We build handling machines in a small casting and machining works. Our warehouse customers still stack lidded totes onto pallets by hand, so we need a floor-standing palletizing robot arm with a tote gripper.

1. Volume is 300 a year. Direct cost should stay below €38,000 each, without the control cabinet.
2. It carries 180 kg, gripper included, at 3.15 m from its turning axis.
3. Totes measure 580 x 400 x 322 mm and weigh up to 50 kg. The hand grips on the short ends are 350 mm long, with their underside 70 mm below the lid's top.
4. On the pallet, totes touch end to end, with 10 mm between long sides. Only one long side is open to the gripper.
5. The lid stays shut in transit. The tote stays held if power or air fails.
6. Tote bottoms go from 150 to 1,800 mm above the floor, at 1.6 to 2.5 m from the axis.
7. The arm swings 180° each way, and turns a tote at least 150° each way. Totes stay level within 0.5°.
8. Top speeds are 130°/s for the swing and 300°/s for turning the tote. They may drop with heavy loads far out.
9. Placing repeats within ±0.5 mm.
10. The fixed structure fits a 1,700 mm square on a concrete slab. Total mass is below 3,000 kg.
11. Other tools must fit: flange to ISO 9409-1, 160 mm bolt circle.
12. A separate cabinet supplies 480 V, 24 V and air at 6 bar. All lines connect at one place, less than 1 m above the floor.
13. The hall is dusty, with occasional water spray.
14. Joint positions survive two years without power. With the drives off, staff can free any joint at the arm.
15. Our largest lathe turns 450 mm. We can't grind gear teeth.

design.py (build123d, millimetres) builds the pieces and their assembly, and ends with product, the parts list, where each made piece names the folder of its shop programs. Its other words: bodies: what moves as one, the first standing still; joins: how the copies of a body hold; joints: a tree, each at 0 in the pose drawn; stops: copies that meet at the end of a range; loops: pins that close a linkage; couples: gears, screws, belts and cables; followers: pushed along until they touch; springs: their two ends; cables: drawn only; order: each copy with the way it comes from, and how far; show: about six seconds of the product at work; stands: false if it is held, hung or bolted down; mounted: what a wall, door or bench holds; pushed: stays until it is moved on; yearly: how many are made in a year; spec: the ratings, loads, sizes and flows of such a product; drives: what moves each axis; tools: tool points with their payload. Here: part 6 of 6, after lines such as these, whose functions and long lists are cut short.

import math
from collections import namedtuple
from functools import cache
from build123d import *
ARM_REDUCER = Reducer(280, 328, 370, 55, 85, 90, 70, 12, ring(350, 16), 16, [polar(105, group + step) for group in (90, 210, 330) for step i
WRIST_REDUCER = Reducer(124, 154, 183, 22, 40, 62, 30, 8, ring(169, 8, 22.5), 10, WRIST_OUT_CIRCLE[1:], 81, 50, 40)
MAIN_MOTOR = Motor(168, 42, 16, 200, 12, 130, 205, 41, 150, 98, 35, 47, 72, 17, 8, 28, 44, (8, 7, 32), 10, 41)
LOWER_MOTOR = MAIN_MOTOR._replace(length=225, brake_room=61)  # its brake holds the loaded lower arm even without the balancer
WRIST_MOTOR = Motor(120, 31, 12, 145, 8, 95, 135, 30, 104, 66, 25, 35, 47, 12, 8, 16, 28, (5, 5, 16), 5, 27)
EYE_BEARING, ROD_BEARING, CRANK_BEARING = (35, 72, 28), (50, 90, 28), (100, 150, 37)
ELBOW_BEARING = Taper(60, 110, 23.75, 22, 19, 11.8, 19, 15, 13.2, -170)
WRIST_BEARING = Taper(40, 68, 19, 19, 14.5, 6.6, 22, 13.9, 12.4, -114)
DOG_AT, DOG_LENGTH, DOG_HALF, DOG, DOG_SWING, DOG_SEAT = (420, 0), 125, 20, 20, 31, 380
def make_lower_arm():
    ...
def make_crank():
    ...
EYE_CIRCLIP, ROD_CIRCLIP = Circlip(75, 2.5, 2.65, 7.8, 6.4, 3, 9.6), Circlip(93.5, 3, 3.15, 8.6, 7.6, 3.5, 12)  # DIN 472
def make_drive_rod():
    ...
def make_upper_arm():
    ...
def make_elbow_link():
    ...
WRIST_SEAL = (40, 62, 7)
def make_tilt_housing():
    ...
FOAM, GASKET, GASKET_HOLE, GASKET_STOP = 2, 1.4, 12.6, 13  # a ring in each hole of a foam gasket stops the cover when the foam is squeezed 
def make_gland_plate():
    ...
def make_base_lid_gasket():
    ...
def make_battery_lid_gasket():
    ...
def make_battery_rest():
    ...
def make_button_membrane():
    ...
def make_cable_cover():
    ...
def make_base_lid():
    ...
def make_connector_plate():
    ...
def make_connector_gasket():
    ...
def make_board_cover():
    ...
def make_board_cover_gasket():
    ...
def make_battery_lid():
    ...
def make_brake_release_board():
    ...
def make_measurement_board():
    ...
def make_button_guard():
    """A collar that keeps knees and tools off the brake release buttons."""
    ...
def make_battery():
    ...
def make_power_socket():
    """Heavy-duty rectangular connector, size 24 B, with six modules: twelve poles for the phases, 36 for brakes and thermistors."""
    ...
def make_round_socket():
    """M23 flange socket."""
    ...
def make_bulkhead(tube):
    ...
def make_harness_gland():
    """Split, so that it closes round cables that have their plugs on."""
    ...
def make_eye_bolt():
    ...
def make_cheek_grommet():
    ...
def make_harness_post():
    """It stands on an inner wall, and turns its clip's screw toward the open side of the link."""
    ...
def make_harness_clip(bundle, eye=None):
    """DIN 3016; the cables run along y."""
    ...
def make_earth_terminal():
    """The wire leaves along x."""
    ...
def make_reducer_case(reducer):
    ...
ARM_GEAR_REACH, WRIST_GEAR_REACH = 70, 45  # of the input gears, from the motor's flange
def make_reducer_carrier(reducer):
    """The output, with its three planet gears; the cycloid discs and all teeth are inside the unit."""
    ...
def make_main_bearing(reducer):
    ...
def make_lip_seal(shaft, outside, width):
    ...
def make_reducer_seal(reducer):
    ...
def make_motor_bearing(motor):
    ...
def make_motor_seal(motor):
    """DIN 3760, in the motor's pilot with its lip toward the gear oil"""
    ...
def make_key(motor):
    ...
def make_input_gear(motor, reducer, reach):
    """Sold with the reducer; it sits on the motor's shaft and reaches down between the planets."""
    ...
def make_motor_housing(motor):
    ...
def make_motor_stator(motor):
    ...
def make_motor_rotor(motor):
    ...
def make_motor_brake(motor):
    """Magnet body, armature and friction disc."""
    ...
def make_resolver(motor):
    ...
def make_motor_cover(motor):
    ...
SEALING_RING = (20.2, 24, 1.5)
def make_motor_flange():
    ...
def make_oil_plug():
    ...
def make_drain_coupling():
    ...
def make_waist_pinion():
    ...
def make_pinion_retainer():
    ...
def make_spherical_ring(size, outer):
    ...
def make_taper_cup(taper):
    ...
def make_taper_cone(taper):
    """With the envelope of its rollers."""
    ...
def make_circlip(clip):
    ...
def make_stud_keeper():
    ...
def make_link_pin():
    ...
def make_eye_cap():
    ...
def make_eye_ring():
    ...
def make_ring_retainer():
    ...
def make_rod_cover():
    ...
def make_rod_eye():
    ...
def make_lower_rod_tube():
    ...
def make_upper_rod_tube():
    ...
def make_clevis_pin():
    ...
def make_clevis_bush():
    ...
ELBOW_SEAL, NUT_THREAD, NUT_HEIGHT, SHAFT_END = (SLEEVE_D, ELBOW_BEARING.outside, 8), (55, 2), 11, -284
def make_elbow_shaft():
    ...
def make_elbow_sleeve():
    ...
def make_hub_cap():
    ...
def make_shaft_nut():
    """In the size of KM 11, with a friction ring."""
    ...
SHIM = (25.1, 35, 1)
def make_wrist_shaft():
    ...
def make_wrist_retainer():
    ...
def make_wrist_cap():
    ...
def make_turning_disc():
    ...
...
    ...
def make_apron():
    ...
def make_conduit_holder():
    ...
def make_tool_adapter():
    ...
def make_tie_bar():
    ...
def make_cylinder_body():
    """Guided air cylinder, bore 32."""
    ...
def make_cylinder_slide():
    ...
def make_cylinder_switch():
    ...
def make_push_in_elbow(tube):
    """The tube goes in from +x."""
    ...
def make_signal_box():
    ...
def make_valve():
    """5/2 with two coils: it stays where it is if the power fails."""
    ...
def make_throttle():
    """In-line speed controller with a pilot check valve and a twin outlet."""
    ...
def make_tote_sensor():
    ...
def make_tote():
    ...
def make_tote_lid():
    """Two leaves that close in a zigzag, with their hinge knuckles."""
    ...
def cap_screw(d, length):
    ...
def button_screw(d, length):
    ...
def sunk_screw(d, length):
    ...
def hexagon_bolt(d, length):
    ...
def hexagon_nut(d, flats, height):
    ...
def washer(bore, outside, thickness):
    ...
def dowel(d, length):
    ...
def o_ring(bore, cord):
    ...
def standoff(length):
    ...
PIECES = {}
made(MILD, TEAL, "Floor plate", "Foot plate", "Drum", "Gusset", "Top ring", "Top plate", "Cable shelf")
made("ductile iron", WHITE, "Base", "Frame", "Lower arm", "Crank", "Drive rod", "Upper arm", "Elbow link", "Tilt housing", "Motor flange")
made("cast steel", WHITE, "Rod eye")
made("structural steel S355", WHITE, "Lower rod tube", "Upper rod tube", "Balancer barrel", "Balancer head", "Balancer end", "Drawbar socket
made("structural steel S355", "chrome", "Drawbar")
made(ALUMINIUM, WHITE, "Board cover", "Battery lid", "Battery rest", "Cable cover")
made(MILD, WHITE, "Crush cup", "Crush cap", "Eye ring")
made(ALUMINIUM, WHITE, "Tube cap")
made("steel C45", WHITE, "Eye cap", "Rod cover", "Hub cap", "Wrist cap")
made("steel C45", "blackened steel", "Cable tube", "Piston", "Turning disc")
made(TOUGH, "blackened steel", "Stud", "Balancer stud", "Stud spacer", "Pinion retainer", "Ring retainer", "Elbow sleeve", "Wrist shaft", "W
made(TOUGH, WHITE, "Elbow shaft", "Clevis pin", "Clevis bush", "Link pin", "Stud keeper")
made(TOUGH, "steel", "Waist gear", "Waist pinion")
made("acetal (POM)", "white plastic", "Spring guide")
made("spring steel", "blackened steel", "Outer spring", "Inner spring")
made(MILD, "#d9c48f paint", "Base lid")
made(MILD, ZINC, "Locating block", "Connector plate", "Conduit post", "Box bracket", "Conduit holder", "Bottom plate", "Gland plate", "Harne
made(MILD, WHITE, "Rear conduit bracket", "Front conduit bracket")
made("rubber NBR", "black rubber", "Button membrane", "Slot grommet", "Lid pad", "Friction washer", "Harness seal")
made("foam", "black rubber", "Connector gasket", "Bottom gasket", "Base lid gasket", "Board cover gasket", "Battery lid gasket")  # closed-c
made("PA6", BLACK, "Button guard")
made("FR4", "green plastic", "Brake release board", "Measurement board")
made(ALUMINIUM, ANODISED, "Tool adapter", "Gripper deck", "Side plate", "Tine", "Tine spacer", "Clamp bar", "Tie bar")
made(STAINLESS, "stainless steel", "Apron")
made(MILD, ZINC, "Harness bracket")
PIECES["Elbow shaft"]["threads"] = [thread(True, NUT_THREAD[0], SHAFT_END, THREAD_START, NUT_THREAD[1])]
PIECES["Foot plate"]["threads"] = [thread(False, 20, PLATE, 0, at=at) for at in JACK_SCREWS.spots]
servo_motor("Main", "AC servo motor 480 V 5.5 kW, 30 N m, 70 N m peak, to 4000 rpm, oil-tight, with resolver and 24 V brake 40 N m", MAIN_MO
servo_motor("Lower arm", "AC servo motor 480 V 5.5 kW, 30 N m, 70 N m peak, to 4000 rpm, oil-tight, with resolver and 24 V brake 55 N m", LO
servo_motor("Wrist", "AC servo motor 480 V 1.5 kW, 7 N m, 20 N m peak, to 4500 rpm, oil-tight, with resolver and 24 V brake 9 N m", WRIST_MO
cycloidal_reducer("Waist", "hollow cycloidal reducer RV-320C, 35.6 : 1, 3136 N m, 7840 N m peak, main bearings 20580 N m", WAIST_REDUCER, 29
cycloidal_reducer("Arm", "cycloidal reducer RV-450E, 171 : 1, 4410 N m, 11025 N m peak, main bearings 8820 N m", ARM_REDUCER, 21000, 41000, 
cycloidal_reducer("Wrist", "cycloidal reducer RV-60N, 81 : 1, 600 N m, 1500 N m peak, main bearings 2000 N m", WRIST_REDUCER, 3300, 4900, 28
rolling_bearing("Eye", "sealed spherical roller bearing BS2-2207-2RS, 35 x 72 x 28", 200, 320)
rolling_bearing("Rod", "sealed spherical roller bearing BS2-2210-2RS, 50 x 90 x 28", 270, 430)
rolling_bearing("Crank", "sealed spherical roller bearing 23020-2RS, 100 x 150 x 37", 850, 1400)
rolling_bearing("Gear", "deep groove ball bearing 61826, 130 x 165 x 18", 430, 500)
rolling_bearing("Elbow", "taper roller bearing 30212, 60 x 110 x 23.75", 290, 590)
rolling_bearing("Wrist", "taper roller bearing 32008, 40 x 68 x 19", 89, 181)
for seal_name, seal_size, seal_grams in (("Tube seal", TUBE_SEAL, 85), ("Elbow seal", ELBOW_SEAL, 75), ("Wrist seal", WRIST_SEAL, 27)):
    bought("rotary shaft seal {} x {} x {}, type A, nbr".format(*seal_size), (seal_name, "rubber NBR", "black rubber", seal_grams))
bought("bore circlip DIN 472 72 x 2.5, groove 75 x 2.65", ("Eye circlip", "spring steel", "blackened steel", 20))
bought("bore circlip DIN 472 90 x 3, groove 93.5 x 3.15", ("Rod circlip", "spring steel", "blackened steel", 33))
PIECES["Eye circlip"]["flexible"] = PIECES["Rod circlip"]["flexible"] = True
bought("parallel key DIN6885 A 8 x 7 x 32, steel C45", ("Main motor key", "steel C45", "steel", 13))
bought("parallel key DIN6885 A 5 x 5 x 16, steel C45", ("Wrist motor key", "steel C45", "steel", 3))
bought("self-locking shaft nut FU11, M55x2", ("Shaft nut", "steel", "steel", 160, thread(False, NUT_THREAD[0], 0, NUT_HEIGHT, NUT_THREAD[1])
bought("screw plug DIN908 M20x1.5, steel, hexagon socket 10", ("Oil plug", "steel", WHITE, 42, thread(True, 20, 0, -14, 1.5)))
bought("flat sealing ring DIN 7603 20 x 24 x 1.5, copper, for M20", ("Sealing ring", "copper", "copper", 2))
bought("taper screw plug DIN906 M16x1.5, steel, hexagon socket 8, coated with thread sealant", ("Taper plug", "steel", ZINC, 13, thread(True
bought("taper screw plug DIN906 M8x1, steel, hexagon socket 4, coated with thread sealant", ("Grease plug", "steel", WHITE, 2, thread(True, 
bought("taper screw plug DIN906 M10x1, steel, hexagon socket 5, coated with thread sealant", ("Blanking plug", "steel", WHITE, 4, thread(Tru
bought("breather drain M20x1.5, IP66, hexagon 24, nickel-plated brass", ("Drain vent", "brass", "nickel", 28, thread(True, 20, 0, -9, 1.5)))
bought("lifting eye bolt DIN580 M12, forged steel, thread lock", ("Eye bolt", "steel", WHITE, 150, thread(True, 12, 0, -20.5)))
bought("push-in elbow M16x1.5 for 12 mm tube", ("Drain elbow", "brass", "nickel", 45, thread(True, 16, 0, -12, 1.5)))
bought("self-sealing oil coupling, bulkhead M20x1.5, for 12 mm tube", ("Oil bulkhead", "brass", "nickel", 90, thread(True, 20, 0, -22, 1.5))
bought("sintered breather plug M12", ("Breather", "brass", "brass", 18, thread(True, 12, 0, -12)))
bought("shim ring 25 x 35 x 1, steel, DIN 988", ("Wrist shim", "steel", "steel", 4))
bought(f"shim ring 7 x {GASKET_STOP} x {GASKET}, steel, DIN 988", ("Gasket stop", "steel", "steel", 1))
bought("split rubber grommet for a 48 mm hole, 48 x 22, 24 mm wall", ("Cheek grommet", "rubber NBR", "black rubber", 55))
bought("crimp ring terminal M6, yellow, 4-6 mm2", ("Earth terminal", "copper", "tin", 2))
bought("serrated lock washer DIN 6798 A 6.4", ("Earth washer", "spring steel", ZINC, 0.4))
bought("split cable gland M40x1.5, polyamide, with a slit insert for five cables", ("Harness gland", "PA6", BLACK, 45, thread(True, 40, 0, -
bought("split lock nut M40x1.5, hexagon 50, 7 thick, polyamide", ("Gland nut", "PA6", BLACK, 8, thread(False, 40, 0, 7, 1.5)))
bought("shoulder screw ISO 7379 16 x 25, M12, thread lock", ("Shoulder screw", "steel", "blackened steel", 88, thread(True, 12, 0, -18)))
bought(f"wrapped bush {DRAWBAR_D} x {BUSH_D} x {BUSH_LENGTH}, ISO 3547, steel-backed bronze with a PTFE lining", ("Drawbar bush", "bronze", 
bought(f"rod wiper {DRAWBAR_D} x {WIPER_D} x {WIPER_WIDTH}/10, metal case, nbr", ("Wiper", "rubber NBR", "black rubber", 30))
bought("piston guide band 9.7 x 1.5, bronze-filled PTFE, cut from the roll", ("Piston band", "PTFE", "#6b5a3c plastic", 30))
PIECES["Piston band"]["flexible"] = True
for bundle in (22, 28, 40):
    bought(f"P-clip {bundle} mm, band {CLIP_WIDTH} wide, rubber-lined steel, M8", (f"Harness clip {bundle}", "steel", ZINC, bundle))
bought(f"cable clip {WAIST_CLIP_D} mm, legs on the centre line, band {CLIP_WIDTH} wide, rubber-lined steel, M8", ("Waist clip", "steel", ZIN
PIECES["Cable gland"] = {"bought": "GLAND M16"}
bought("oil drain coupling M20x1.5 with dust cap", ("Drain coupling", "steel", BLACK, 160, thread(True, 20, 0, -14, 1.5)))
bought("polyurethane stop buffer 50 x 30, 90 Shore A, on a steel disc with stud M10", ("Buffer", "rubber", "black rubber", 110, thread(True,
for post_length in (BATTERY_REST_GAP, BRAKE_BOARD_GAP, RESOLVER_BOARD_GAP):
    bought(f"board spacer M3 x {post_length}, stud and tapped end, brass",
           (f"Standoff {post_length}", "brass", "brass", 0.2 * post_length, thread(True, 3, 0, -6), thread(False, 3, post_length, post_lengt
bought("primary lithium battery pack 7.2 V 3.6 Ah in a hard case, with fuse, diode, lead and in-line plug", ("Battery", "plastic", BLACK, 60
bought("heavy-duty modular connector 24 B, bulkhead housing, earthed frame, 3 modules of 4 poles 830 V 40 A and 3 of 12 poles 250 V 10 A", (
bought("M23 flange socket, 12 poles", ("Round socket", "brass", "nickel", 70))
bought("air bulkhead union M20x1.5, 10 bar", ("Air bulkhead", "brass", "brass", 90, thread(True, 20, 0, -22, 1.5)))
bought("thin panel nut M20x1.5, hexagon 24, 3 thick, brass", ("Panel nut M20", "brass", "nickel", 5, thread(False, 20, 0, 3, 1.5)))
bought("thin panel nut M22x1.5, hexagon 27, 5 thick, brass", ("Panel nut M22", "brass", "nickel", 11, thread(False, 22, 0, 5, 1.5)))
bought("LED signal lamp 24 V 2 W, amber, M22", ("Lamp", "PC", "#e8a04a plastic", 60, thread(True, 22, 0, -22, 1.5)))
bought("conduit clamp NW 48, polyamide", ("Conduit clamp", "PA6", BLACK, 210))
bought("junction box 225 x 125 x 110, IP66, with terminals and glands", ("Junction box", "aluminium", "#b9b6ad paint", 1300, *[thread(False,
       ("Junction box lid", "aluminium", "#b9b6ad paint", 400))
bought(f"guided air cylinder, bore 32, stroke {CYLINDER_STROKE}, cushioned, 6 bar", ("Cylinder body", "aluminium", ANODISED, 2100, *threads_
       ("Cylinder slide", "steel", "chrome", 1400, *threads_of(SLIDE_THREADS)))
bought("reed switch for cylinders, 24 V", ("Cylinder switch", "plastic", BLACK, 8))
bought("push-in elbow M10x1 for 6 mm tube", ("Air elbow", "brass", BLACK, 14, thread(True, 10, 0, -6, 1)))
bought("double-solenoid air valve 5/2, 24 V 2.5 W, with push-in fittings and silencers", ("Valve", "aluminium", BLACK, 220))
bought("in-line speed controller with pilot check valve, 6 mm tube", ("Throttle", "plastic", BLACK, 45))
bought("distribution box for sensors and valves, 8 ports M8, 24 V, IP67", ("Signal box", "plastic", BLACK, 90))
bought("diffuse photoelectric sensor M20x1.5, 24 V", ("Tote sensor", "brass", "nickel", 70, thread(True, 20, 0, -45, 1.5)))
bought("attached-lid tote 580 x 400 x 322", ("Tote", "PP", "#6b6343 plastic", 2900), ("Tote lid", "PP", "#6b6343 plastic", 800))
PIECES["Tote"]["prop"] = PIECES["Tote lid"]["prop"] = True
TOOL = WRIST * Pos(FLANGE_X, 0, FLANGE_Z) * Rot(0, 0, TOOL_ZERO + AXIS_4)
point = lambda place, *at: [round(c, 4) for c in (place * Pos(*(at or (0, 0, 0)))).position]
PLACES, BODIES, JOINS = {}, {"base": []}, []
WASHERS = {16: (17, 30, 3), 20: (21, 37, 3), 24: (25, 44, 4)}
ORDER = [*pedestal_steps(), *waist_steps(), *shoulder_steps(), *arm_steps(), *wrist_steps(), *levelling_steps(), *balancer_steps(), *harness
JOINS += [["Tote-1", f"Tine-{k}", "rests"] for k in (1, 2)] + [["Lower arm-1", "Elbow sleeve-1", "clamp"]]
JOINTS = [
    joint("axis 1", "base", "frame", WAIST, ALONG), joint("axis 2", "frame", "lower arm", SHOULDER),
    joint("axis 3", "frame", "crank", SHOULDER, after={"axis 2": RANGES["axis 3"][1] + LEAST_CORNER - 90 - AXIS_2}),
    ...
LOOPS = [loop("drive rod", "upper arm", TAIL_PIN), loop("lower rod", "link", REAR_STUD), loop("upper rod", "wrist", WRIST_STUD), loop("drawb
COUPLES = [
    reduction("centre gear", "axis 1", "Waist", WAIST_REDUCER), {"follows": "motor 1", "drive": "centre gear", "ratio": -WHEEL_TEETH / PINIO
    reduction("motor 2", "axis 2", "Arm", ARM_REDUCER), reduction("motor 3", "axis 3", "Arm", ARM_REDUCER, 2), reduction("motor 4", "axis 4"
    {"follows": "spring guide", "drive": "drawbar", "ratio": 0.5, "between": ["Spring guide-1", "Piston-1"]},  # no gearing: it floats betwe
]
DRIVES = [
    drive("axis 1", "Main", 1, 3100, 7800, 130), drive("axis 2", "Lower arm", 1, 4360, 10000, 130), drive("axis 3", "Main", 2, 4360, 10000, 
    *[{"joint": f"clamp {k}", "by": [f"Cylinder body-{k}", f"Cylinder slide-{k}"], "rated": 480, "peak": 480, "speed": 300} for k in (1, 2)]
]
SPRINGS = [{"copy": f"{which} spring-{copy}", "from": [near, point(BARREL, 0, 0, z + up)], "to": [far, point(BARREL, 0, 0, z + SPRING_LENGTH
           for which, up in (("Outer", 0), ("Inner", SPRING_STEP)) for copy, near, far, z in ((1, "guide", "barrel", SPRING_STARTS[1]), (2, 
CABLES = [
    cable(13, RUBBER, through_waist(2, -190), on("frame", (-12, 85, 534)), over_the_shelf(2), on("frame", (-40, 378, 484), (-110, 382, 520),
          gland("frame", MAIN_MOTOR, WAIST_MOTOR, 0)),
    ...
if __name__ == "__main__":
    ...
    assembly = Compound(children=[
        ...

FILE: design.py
        PLACES["Harness clip 40"][0] * make_harness_clip(40),  # Harness clip 40-1
        *[place * piece for piece in [button_screw(8, 12)] for place in PLACES["Button screw M8x12, thread lock"]],  # Button screw M8x12, thread lock
        *[place * piece for piece in [make_harness_clip(28)] for place in PLACES["Harness clip 28"]],  # Harness clip 28
        *[place * piece for piece in [washer(*WASHERS[24])] for place in PLACES["Washer M24"]],  # Washer M24
        *[place * piece for piece in [hexagon_bolt(24, 110)] for place in PLACES["Bolt M24x110"]],  # Bolt M24x110
        *[place * piece for piece in [make_motor_housing(MAIN_MOTOR)] for place in PLACES["Main motor housing"]],  # Main motor housing
        *[place * piece for piece in [make_motor_stator(MAIN_MOTOR)] for place in PLACES["Main motor stator"]],  # Main motor stator
        *[place * piece for piece in [make_motor_brake(MAIN_MOTOR)] for place in PLACES["Main motor brake"]],  # Main motor brake
        *[place * piece for piece in [make_resolver(MAIN_MOTOR)] for place in PLACES["Main motor resolver"]],  # Main motor resolver
        *[place * piece for piece in [make_motor_cover(MAIN_MOTOR)] for place in PLACES["Main motor cover"]],  # Main motor cover
        *[place * piece for piece in [make_motor_seal(MAIN_MOTOR)] for place in PLACES["Main motor seal"]],  # Main motor seal
        *[place * piece for piece in [make_motor_bearing(MAIN_MOTOR)] for place in PLACES["Main motor bearing"]],  # Main motor bearing
        *[place * piece for piece in [make_motor_rotor(MAIN_MOTOR)] for place in PLACES["Main motor rotor"]],  # Main motor rotor
        *[place * piece for piece in [make_key(MAIN_MOTOR)] for place in PLACES["Main motor key"]],  # Main motor key
        PLACES["Waist pinion"][0] * make_waist_pinion(),  # Waist pinion-1
        PLACES["Pinion retainer"][0] * make_pinion_retainer(),  # Pinion retainer-1
        *[place * piece for piece in [cap_screw(10, 30)] for place in PLACES["Cap screw M10x30, thread lock"]],  # Cap screw M10x30, thread lock
        *[place * piece for piece in [o_ring(126, 2.5)] for place in PLACES["O-ring 126x2.5"]],  # O-ring 126x2.5
        *[place * piece for piece in [cap_screw(12, 35)] for place in PLACES["Cap screw M12x35"]],  # Cap screw M12x35
        PLACES["Lower arm"][0] * make_lower_arm(),  # Lower arm-1
        *[place * piece for piece in [make_buffer()] for place in PLACES["Buffer"]],  # Buffer
        *[place * piece for piece in [make_harness_post()] for place in PLACES["Harness post"]],  # Harness post
        *[place * piece for piece in [sunk_screw(8, 60)] for place in PLACES["Sunk screw M8x60, thread lock"]],  # Sunk screw M8x60, thread lock
        PLACES["Crank bearing outer ring"][0] * make_spherical_ring(CRANK_BEARING, outer=True),  # Crank bearing outer ring-1
        PLACES["Crank bearing inner ring"][0] * make_spherical_ring(CRANK_BEARING, outer=False),  # Crank bearing inner ring-1
        PLACES["Crank"][0] * make_crank(),  # Crank-1

        *[place * piece for piece in [make_reducer_case(ARM_REDUCER)] for place in PLACES["Arm reducer case"]],  # Arm reducer case
        *[place * piece for piece in [make_main_bearing(ARM_REDUCER)] for place in PLACES["Arm reducer bearing"]],  # Arm reducer bearing
        *[place * piece for piece in [make_reducer_seal(ARM_REDUCER)] for place in PLACES["Arm reducer seal"]],  # Arm reducer seal
        *[place * piece for piece in [make_reducer_carrier(ARM_REDUCER)] for place in PLACES["Arm reducer carrier"]],  # Arm reducer carrier
        *[place * piece for piece in [o_ring(322, 3.5)] for place in PLACES["O-ring 322x3.5"]],  # O-ring 322x3.5
        *[place * piece for piece in [o_ring(250, 3.5)] for place in PLACES["O-ring 250x3.5"]],  # O-ring 250x3.5
        *[place * piece for piece in [cap_screw(16, 120)] for place in PLACES["Cap screw M16x120"]],  # Cap screw M16x120
        *[place * piece for piece in [make_motor_flange()] for place in PLACES["Motor flange"]],  # Motor flange
        *[place * piece for piece in [o_ring(370, 3.5)] for place in PLACES["O-ring 370x3.5"]],  # O-ring 370x3.5
        *[place * piece for piece in [washer(*SEALING_RING)] for place in PLACES["Sealing ring"]],  # Sealing ring
        *[place * piece for piece in [make_oil_plug()] for place in PLACES["Oil plug"]],  # Oil plug
        *[place * piece for piece in [make_drain_coupling()] for place in PLACES["Drain coupling"]],  # Drain coupling
        *[place * piece for piece in [make_input_gear(MAIN_MOTOR, ARM_REDUCER, ARM_GEAR_REACH)] for place in PLACES["Arm reducer input gear"]],  # Arm reducer input gear
        *[place * piece for piece in [cap_screw(10, 50)] for place in PLACES["Cap screw M10x50, thread lock"]],  # Cap screw M10x50, thread lock
        PLACES["Lower arm motor housing"][0] * make_motor_housing(LOWER_MOTOR),  # Lower arm motor housing-1
        PLACES["Lower arm motor stator"][0] * make_motor_stator(LOWER_MOTOR),  # Lower arm motor stator-1
        PLACES["Lower arm motor brake"][0] * make_motor_brake(LOWER_MOTOR),  # Lower arm motor brake-1
        PLACES["Lower arm motor resolver"][0] * make_resolver(LOWER_MOTOR),  # Lower arm motor resolver-1
        PLACES["Lower arm motor cover"][0] * make_motor_cover(LOWER_MOTOR),  # Lower arm motor cover-1
        PLACES["Lower arm motor seal"][0] * make_motor_seal(LOWER_MOTOR),  # Lower arm motor seal-1
        *[place * piece for piece in [make_motor_bearing(LOWER_MOTOR)] for place in PLACES["Lower arm motor bearing"]],  # Lower arm motor bearing
        PLACES["Lower arm motor rotor"][0] * make_motor_rotor(LOWER_MOTOR),  # Lower arm motor rotor-1
        PLACES["Upper arm"][0] * make_upper_arm(),  # Upper arm-1
        PLACES["Harness clip 22"][0] * make_harness_clip(22),  # Harness clip 22-1
        PLACES["Gland plate"][0] * make_gland_plate(),  # Gland plate-1
        PLACES["Harness gland"][0] * make_harness_gland(),  # Harness gland-1
        PLACES["Gland nut"][0] * hexagon_nut(40, 50, 7),  # Gland nut-1
        *[place * piece for piece in [make_taper_cup(ELBOW_BEARING)] for place in PLACES["Elbow bearing outer ring"]],  # Elbow bearing outer ring
        *[place * piece for piece in [make_taper_cone(ELBOW_BEARING)] for place in PLACES["Elbow bearing inner ring"]],  # Elbow bearing inner ring
        *[place * piece for piece in [make_lip_seal(*ELBOW_SEAL)] for place in PLACES["Elbow seal"]],  # Elbow seal
        PLACES["Drive rod"][0] * make_drive_rod(),  # Drive rod-1
        *[place * piece for piece in [make_spherical_ring(ROD_BEARING, outer=True)] for place in PLACES["Rod bearing outer ring"]],  # Rod bearing outer ring
        *[place * piece for piece in [make_spherical_ring(ROD_BEARING, outer=False)] for place in PLACES["Rod bearing inner ring"]],  # Rod bearing inner ring
        *[place * piece for piece in [make_circlip(ROD_CIRCLIP)] for place in PLACES["Rod circlip"]],  # Rod circlip
        PLACES["Elbow shaft"][0] * make_elbow_shaft(),  # Elbow shaft-1
        PLACES["Elbow sleeve"][0] * make_elbow_sleeve(),  # Elbow sleeve-1
        *[place * piece for piece in [make_clevis_pin()] for place in PLACES["Clevis pin"]],  # Clevis pin
        *[place * piece for piece in [make_clevis_bush()] for place in PLACES["Clevis bush"]],  # Clevis bush
        *[place * piece for piece in [sunk_screw(12, 50)] for place in PLACES["Sunk screw M12x50, thread lock"]],  # Sunk screw M12x50, thread lock
        PLACES["Tilt housing"][0] * make_tilt_housing(),  # Tilt housing-1
        *[place * piece for piece in [make_lip_seal(*WRIST_SEAL)] for place in PLACES["Wrist seal"]],  # Wrist seal
        *[place * piece for piece in [make_taper_cup(WRIST_BEARING)] for place in PLACES["Wrist bearing outer ring"]],  # Wrist bearing outer ring
        *[place * piece for piece in [make_taper_cone(WRIST_BEARING)] for place in PLACES["Wrist bearing inner ring"]],  # Wrist bearing inner ring
        PLACES["Wrist reducer case"][0] * make_reducer_case(WRIST_REDUCER),  # Wrist reducer case-1
        *[place * piece for piece in [make_main_bearing(WRIST_REDUCER)] for place in PLACES["Wrist reducer bearing"]],  # Wrist reducer bearing
        PLACES["Wrist reducer seal"][0] * make_reducer_seal(WRIST_REDUCER),  # Wrist reducer seal-1
        PLACES["Wrist reducer carrier"][0] * make_reducer_carrier(WRIST_REDUCER),  # Wrist reducer carrier-1
        PLACES["O-ring 148x3.5"][0] * o_ring(148, 3.5),  # O-ring 148x3.5-1
        PLACES["O-ring 40x3.5"][0] * o_ring(40, 3.5),  # O-ring 40x3.5-1
        *[place * piece for piece in [cap_screw(8, 35)] for place in PLACES["Cap screw M8x35"]],  # Cap screw M8x35
        PLACES["Turning disc"][0] * make_turning_disc(),  # Turning disc-1
        *[place * piece for piece in [cap_screw(10, 35)] for place in PLACES["Cap screw M10x35, thread lock"]],  # Cap screw M10x35, thread lock
        PLACES["Dowel 10x30"][0] * dowel(10, 30),  # Dowel 10x30-1
        PLACES["Wrist motor housing"][0] * make_motor_housing(WRIST_MOTOR),  # Wrist motor housing-1
        PLACES["Wrist motor stator"][0] * make_motor_stator(WRIST_MOTOR),  # Wrist motor stator-1
        PLACES["Wrist motor brake"][0] * make_motor_brake(WRIST_MOTOR),  # Wrist motor brake-1
        PLACES["Wrist motor resolver"][0] * make_resolver(WRIST_MOTOR),  # Wrist motor resolver-1
        PLACES["Wrist motor cover"][0] * make_motor_cover(WRIST_MOTOR),  # Wrist motor cover-1
        PLACES["Wrist motor seal"][0] * make_motor_seal(WRIST_MOTOR),  # Wrist motor seal-1
        *[place * piece for piece in [make_motor_bearing(WRIST_MOTOR)] for place in PLACES["Wrist motor bearing"]],  # Wrist motor bearing
        PLACES["Wrist motor rotor"][0] * make_motor_rotor(WRIST_MOTOR),  # Wrist motor rotor-1
        PLACES["Wrist motor key"][0] * make_key(WRIST_MOTOR),  # Wrist motor key-1
        PLACES["Wrist reducer input gear"][0] * make_input_gear(WRIST_MOTOR, WRIST_REDUCER, WRIST_GEAR_REACH),  # Wrist reducer input gear-1
        PLACES["Cap screw M5x30, thread lock"][0] * cap_screw(5, 30),  # Cap screw M5x30, thread lock-1
        PLACES["O-ring 91x2.5"][0] * o_ring(91, 2.5),  # O-ring 91x2.5-1
        *[place * piece for piece in [cap_screw(8, 25)] for place in PLACES["Cap screw M8x25"]],  # Cap screw M8x25
        *[place * piece for piece in [washer(*SHIM)] for place in PLACES["Wrist shim"]],  # Wrist shim
        *[place * piece for piece in [make_wrist_shaft()] for place in PLACES["Wrist shaft"]],  # Wrist shaft
        *[place * piece for piece in [make_wrist_retainer()] for place in PLACES["Wrist retainer"]],  # Wrist retainer
        *[place * piece for piece in [sunk_screw(12, 100)] for place in PLACES["Sunk screw M12x100, thread lock"]],  # Sunk screw M12x100, thread lock
        *[place * piece for piece in [hexagon_nut(12, 18, 10.8)] for place in PLACES["Nut M12"]],  # Nut M12
        *[place * piece for piece in [make_wrist_cap()] for place in PLACES["Wrist cap"]],  # Wrist cap
        PLACES["Elbow link"][0] * make_elbow_link(),  # Elbow link-1
        PLACES["Link pin"][0] * make_link_pin(),  # Link pin-1
        PLACES["Upper rod tube"][0] * make_upper_rod_tube(),  # Upper rod tube-1
        *[place * piece for piece in [make_rod_eye()] for place in PLACES["Rod eye"]],  # Rod eye
        *[place * piece for piece in [make_spherical_ring(EYE_BEARING, outer=True)] for place in PLACES["Eye bearing outer ring"]],  # Eye bearing outer ring
        *[place * piece for piece in [make_spherical_ring(EYE_BEARING, outer=False)] for place in PLACES["Eye bearing inner ring"]],  # Eye bearing inner ring
        *[place * piece for piece in [make_circlip(EYE_CIRCLIP)] for place in PLACES["Eye circlip"]],  # Eye circlip
        *[place * piece for piece in [make_ring_retainer()] for place in PLACES["Ring retainer"]],  # Ring retainer
        PLACES["Sunk screw M12x30, thread lock"][0] * sunk_screw(12, 30),  # Sunk screw M12x30, thread lock-1
        *[place * piece for piece in [sunk_screw(12, 110)] for place in PLACES["Sunk screw M12x110, thread lock"]],  # Sunk screw M12x110, thread lock
        PLACES["Stud keeper"][0] * make_stud_keeper(),  # Stud keeper-1
        *[place * piece for piece in [make_rod_cover()] for place in PLACES["Rod cover"]],  # Rod cover
        *[place * piece for piece in [button_screw(4, 10)] for place in PLACES["Button screw M4x10, thread lock"]],  # Button screw M4x10, thread lock
        PLACES["Shaft nut"][0] * make_shaft_nut(),  # Shaft nut-1
        PLACES["Hub cap"][0] * make_hub_cap(),  # Hub cap-1
        *[place * piece for piece in [button_screw(6, 16)] for place in PLACES["Button screw M6x16, thread lock"]],  # Button screw M6x16, thread lock
        PLACES["Lower rod tube"][0] * make_lower_rod_tube(),  # Lower rod tube-1
        PLACES["Balancer end"][0] * make_balancer_end(),  # Balancer end-1
        PLACES["Balancer barrel"][0] * make_balancer_barrel(),  # Balancer barrel-1
        PLACES["Drawbar bush"][0] * make_drawbar_bush(),  # Drawbar bush-1
        PLACES["Wiper"][0] * make_wiper(),  # Wiper-1
        *[place * piece for piece in [make_outer_spring()] for place in PLACES["Outer spring"]],  # Outer spring
        *[place * piece for piece in [make_inner_spring()] for place in PLACES["Inner spring"]],  # Inner spring
        PLACES["Spring guide"][0] * make_spring_guide(),  # Spring guide-1
        PLACES["Drawbar socket"][0] * make_drawbar_socket(),  # Drawbar socket-1
        PLACES["Drawbar"][0] * make_drawbar(),  # Drawbar-1
        PLACES["Drawbar plug"][0] * make_drawbar_plug(),  # Drawbar plug-1
        PLACES["Piston"][0] * make_piston(),  # Piston-1
        PLACES["Piston band"][0] * make_piston_band(),  # Piston band-1
        PLACES["Balancer head"][0] * make_balancer_head(),  # Balancer head-1
        *[place * piece for piece in [button_screw(10, 25)] for place in PLACES["Button screw M10x25, thread lock"]],  # Button screw M10x25, thread lock
        *[place * piece for piece in [make_eye_cap()] for place in PLACES["Eye cap"]],  # Eye cap
        *[place * piece for piece in [make_eye_ring()] for place in PLACES["Eye ring"]],  # Eye ring
        *[place * piece for piece in [sunk_screw(12, 40)] for place in PLACES["Sunk screw M12x40, thread lock"]],  # Sunk screw M12x40, thread lock
        *[place * piece for piece in [make_breather()] for place in PLACES["Breather"]],  # Breather
        PLACES["Connector plate"][0] * make_connector_plate(),  # Connector plate-1
        PLACES["Power socket"][0] * make_power_socket(),  # Power socket-1
        *[place * piece for piece in [make_round_socket()] for place in PLACES["Round socket"]],  # Round socket
        *[place * piece for piece in [button_screw(4, 8)] for place in PLACES["Button screw M4x8, thread lock"]],  # Button screw M4x8, thread lock
        PLACES["Air bulkhead"][0] * make_bulkhead(8),  # Air bulkhead-1
        PLACES["Oil bulkhead"][0] * make_bulkhead(12),  # Oil bulkhead-1
        *[place * piece for piece in [hexagon_nut(20, 24, 3)] for place in PLACES["Panel nut M20"]],  # Panel nut M20
        PLACES["Board cover"][0] * make_board_cover(),  # Board cover-1
        *[place * piece for piece in [standoff(10)] for place in PLACES["Standoff 10"]],  # Standoff 10
        PLACES["Battery rest"][0] * make_battery_rest(),  # Battery rest-1
        *[place * piece for piece in [cap_screw(3, 8)] for place in PLACES["Cap screw M3x8, thread lock"]],  # Cap screw M3x8, thread lock
        *[place * piece for piece in [standoff(15)] for place in PLACES["Standoff 15"]],  # Standoff 15
        PLACES["Brake release board"][0] * make_brake_release_board(),  # Brake release board-1
        *[place * piece for piece in [cap_screw(3, 6)] for place in PLACES["Cap screw M3x6, thread lock"]],  # Cap screw M3x6, thread lock
        *[place * piece for piece in [standoff(40)] for place in PLACES["Standoff 40"]],  # Standoff 40
        PLACES["Measurement board"][0] * make_measurement_board(),  # Measurement board-1
        PLACES["Connector gasket"][0] * make_connector_gasket(),  # Connector gasket-1
        *[place * piece for piece in [washer(7, GASKET_STOP, GASKET)] for place in PLACES["Gasket stop"]],  # Gasket stop
        *[place * piece for piece in [make_earth_terminal()] for place in PLACES["Earth terminal"]],  # Earth terminal
        *[place * piece for piece in [washer(6.4, 11, 0.7)] for place in PLACES["Earth washer"]],  # Earth washer
        *[place * piece for piece in [cap_screw(6, 12)] for place in PLACES["Cap screw M6x12"]],  # Cap screw M6x12
        PLACES["Base lid gasket"][0] * make_base_lid_gasket(),  # Base lid gasket-1
        PLACES["Base lid"][0] * make_base_lid(),  # Base lid-1
        PLACES["Eye bolt"][0] * make_eye_bolt(),  # Eye bolt-1
        *[place * piece for piece in [button_screw(6, 12)] for place in PLACES["Button screw M6x12, thread lock"]],  # Button screw M6x12, thread lock
        PLACES["Cheek grommet"][0] * make_cheek_grommet(),  # Cheek grommet-1
        PLACES["Cable cover"][0] * make_cable_cover(),  # Cable cover-1
        PLACES["Board cover gasket"][0] * make_board_cover_gasket(),  # Board cover gasket-1
        *[place * piece for piece in [button_screw(6, 20)] for place in PLACES["Button screw M6x20, thread lock"]],  # Button screw M6x20, thread lock
        PLACES["Battery"][0] * make_battery(),  # Battery-1
        PLACES["Battery lid gasket"][0] * make_battery_lid_gasket(),  # Battery lid gasket-1
        PLACES["Battery lid"][0] * make_battery_lid(),  # Battery lid-1
        PLACES["Button membrane"][0] * make_button_membrane(),  # Button membrane-1
        PLACES["Button guard"][0] * make_button_guard(),  # Button guard-1
        PLACES["Rear conduit bracket"][0] * make_rear_conduit_bracket(),  # Rear conduit bracket-1
        PLACES["Front conduit bracket"][0] * make_front_conduit_bracket(),  # Front conduit bracket-1
        *[place * piece for piece in [button_screw(8, 20)] for place in PLACES["Button screw M8x20, thread lock"]],  # Button screw M8x20, thread lock
        PLACES["Slot grommet"][0] * make_slot_grommet(),  # Slot grommet-1
        *[place * piece for piece in [make_conduit_clamp()] for place in PLACES["Conduit clamp"]],  # Conduit clamp
        *[place * piece for piece in [cap_screw(6, 70)] for place in PLACES["Cap screw M6x70"]],  # Cap screw M6x70
        PLACES["Box bracket"][0] * make_box_bracket(),  # Box bracket-1
        PLACES["Junction box"][0] * make_junction_box(),  # Junction box-1
        PLACES["Junction box lid"][0] * make_junction_box_lid(),  # Junction box lid-1
        PLACES["Conduit post"][0] * make_conduit_post(),  # Conduit post-1
        *[place * piece for piece in [button_screw(10, 20)] for place in PLACES["Button screw M10x20, thread lock"]],  # Button screw M10x20, thread lock
        PLACES["Lamp"][0] * make_lamp(),  # Lamp-1
        PLACES["Panel nut M22"][0] * hexagon_nut(22, 27, 5),  # Panel nut M22-1
        PLACES["Dowel 12x30"][0] * dowel(12, 30),  # Dowel 12x30-1
        PLACES["Dowel 12x45"][0] * dowel(12, 45),  # Dowel 12x45-1
        PLACES["Tool adapter"][0] * make_tool_adapter(),  # Tool adapter-1
        PLACES["Gripper deck"][0] * make_gripper_deck(),  # Gripper deck-1
        *[place * piece for piece in [cap_screw(12, 55)] for place in PLACES["Cap screw M12x55"]],  # Cap screw M12x55
        *[place * piece for piece in [make_side_plate()] for place in PLACES["Side plate"]],  # Side plate
        *[place * piece for piece in [cap_screw(6, 25)] for place in PLACES["Cap screw M6x25"]],  # Cap screw M6x25
        PLACES["Apron"][0] * make_apron(),  # Apron-1
        PLACES["Tote sensor"][0] * make_tote_sensor(),  # Tote sensor-1
        PLACES["Valve"][0] * make_valve(),  # Valve-1
        *[place * piece for piece in [cap_screw(3, 25)] for place in PLACES["Cap screw M3x25, thread lock"]],  # Cap screw M3x25, thread lock
        *[place * piece for piece in [make_tie_bar()] for place in PLACES["Tie bar"]],  # Tie bar
        PLACES["Signal box"][0] * make_signal_box(),  # Signal box-1
        *[place * piece for piece in [make_throttle()] for place in PLACES["Throttle"]],  # Throttle
        PLACES["Tote"][0] * make_tote(),  # Tote-1
        PLACES["Tote lid"][0] * make_tote_lid(),  # Tote lid-1
        *[place * piece for piece in [make_cylinder_body()] for place in PLACES["Cylinder body"]],  # Cylinder body
        *[place * piece for piece in [make_cylinder_slide()] for place in PLACES["Cylinder slide"]],  # Cylinder slide
        *[place * piece for piece in [make_push_in_elbow(6)] for place in PLACES["Air elbow"]],  # Air elbow
        *[place * piece for piece in [make_cylinder_switch()] for place in PLACES["Cylinder switch"]],  # Cylinder switch
        *[place * piece for piece in [cap_screw(3, 10)] for place in PLACES["Cap screw M3x10, thread lock"]],  # Cap screw M3x10, thread lock
        *[place * piece for piece in [make_clamp_bar()] for place in PLACES["Clamp bar"]],  # Clamp bar
        *[place * piece for piece in [sunk_screw(8, 25)] for place in PLACES["Sunk screw M8x25, thread lock"]],  # Sunk screw M8x25, thread lock
        *[place * piece for piece in [make_lid_pad()] for place in PLACES["Lid pad"]],  # Lid pad
        *[place * piece for piece in [make_tine_spacer()] for place in PLACES["Tine spacer"]],  # Tine spacer
        *[place * piece for piece in [make_tine()] for place in PLACES["Tine"]],  # Tine
        PLACES["Conduit holder"][0] * make_conduit_holder(),  # Conduit holder-1
    ])

product = {
    "name": "Four-axis palletizing robot arm with tote gripper",
    "yearly": 300,
    "pieces": PIECES, "bodies": BODIES, "joins": JOINS, "order": ORDER,
    "joints": JOINTS, "loops": LOOPS, "couples": COUPLES, "springs": SPRINGS, "drives": DRIVES,
    "followers": [{"joint": "stop dog", "between": ["Stop dog-1", "Stop pin-1"], "pushed": True}],
    "stops": [{"joint": "stop dog", "at": way * DOG_SWING, "between": ["Stop dog-1", "Frame-1"]} for way in (1, -1)],
    "tools": [{"on": "Turning disc-1", "at": point(TOOL), "payload_kg": 180}],
    # The controller's cabinet feeds and fuses every rail through the sockets in the base, which has its own earth screw; the stop buttons and the cell's guards cut the drives and the brakes' 24 V.
    # Motors 1 to 3: 480 V three-phase from their drives, 1.75 N m/A: 17 A, 40 A peak, and 390 V of back-EMF at top speed; motor 4: 4 A, 12 A peak.
    # One cable each from the power socket to the plugs under the motor's end cover: phases, earth, brake pair, thermistor pair. The motors earth frame and wrist, and two straps the arms.
    # Power socket: 12 phases on its twelve 40 A poles; 8 brake, 8 thermistor and the release board's 2 supply cores on 18 of its 36 small poles; the earths on its frame.
    # Brakes: 24 V, 1 A each and 1.5 A for the lower arm's, from the cabinet's brake contactor, or from the brake release board, whose four outputs are twin-crimped each with its own brake's feed. A 36 V suppressor lets each close fast.
    # While its button is held, the board opens the brake of axis 2 or 3 only in short pulses, and that of axis 1 or 4 all the time.
    # Measurement board: 24 V, 0.3 A at most, and RS-422 by the signal cable from round socket 1; one cable from it to each resolver. Without 24 V its battery feeds only the turn counter, 0.1 mA at rest: four years.
    # The counter takes over before the rails fall, and samples 1000 times a second while any motor turns. The supply lead has a latched plug of another family than the resolvers'.
    # Lamp: 24 V, 0.1 A from round socket 2, by the junction box. Gripper: 24 V, 1 A from round socket 3 to the signal box, for the valve's coils, four reed switches and the tote sensor; air at 6 bar.
    "cables": CABLES,
    "show": [
        {"move": {"axis 2": -12, "axis 3": -18}, "seconds": 0.7},
        {"move": {"axis 1": 110, "axis 2": 10, "axis 3": -10, "axis 4": -95}, "seconds": 1.8},
        {"move": {"axis 2": 26, "axis 3": 12}, "seconds": 0.8},
        {"move": {"clamp 1": LIFT, "clamp 2": LIFT}, "seconds": 0.4},
        {"move": {"clamp 1": 0, "clamp 2": 0}, "seconds": 0.4},
        {"move": {"axis 2": 6, "axis 3": -10}, "seconds": 0.8},
        {"move": {"axis 1": 0, "axis 2": 0, "axis 3": 0, "axis 4": 0}, "seconds": 1.8},
    ],
    "stands": False, "mounted": ["Floor plate-1"],  # by twelve anchors in the slab, which are left out
    "spec": {"grams": 1650000 + 920000 + 45000,
             "mates": [["Turning disc-1", "PCD 160"]]},
}
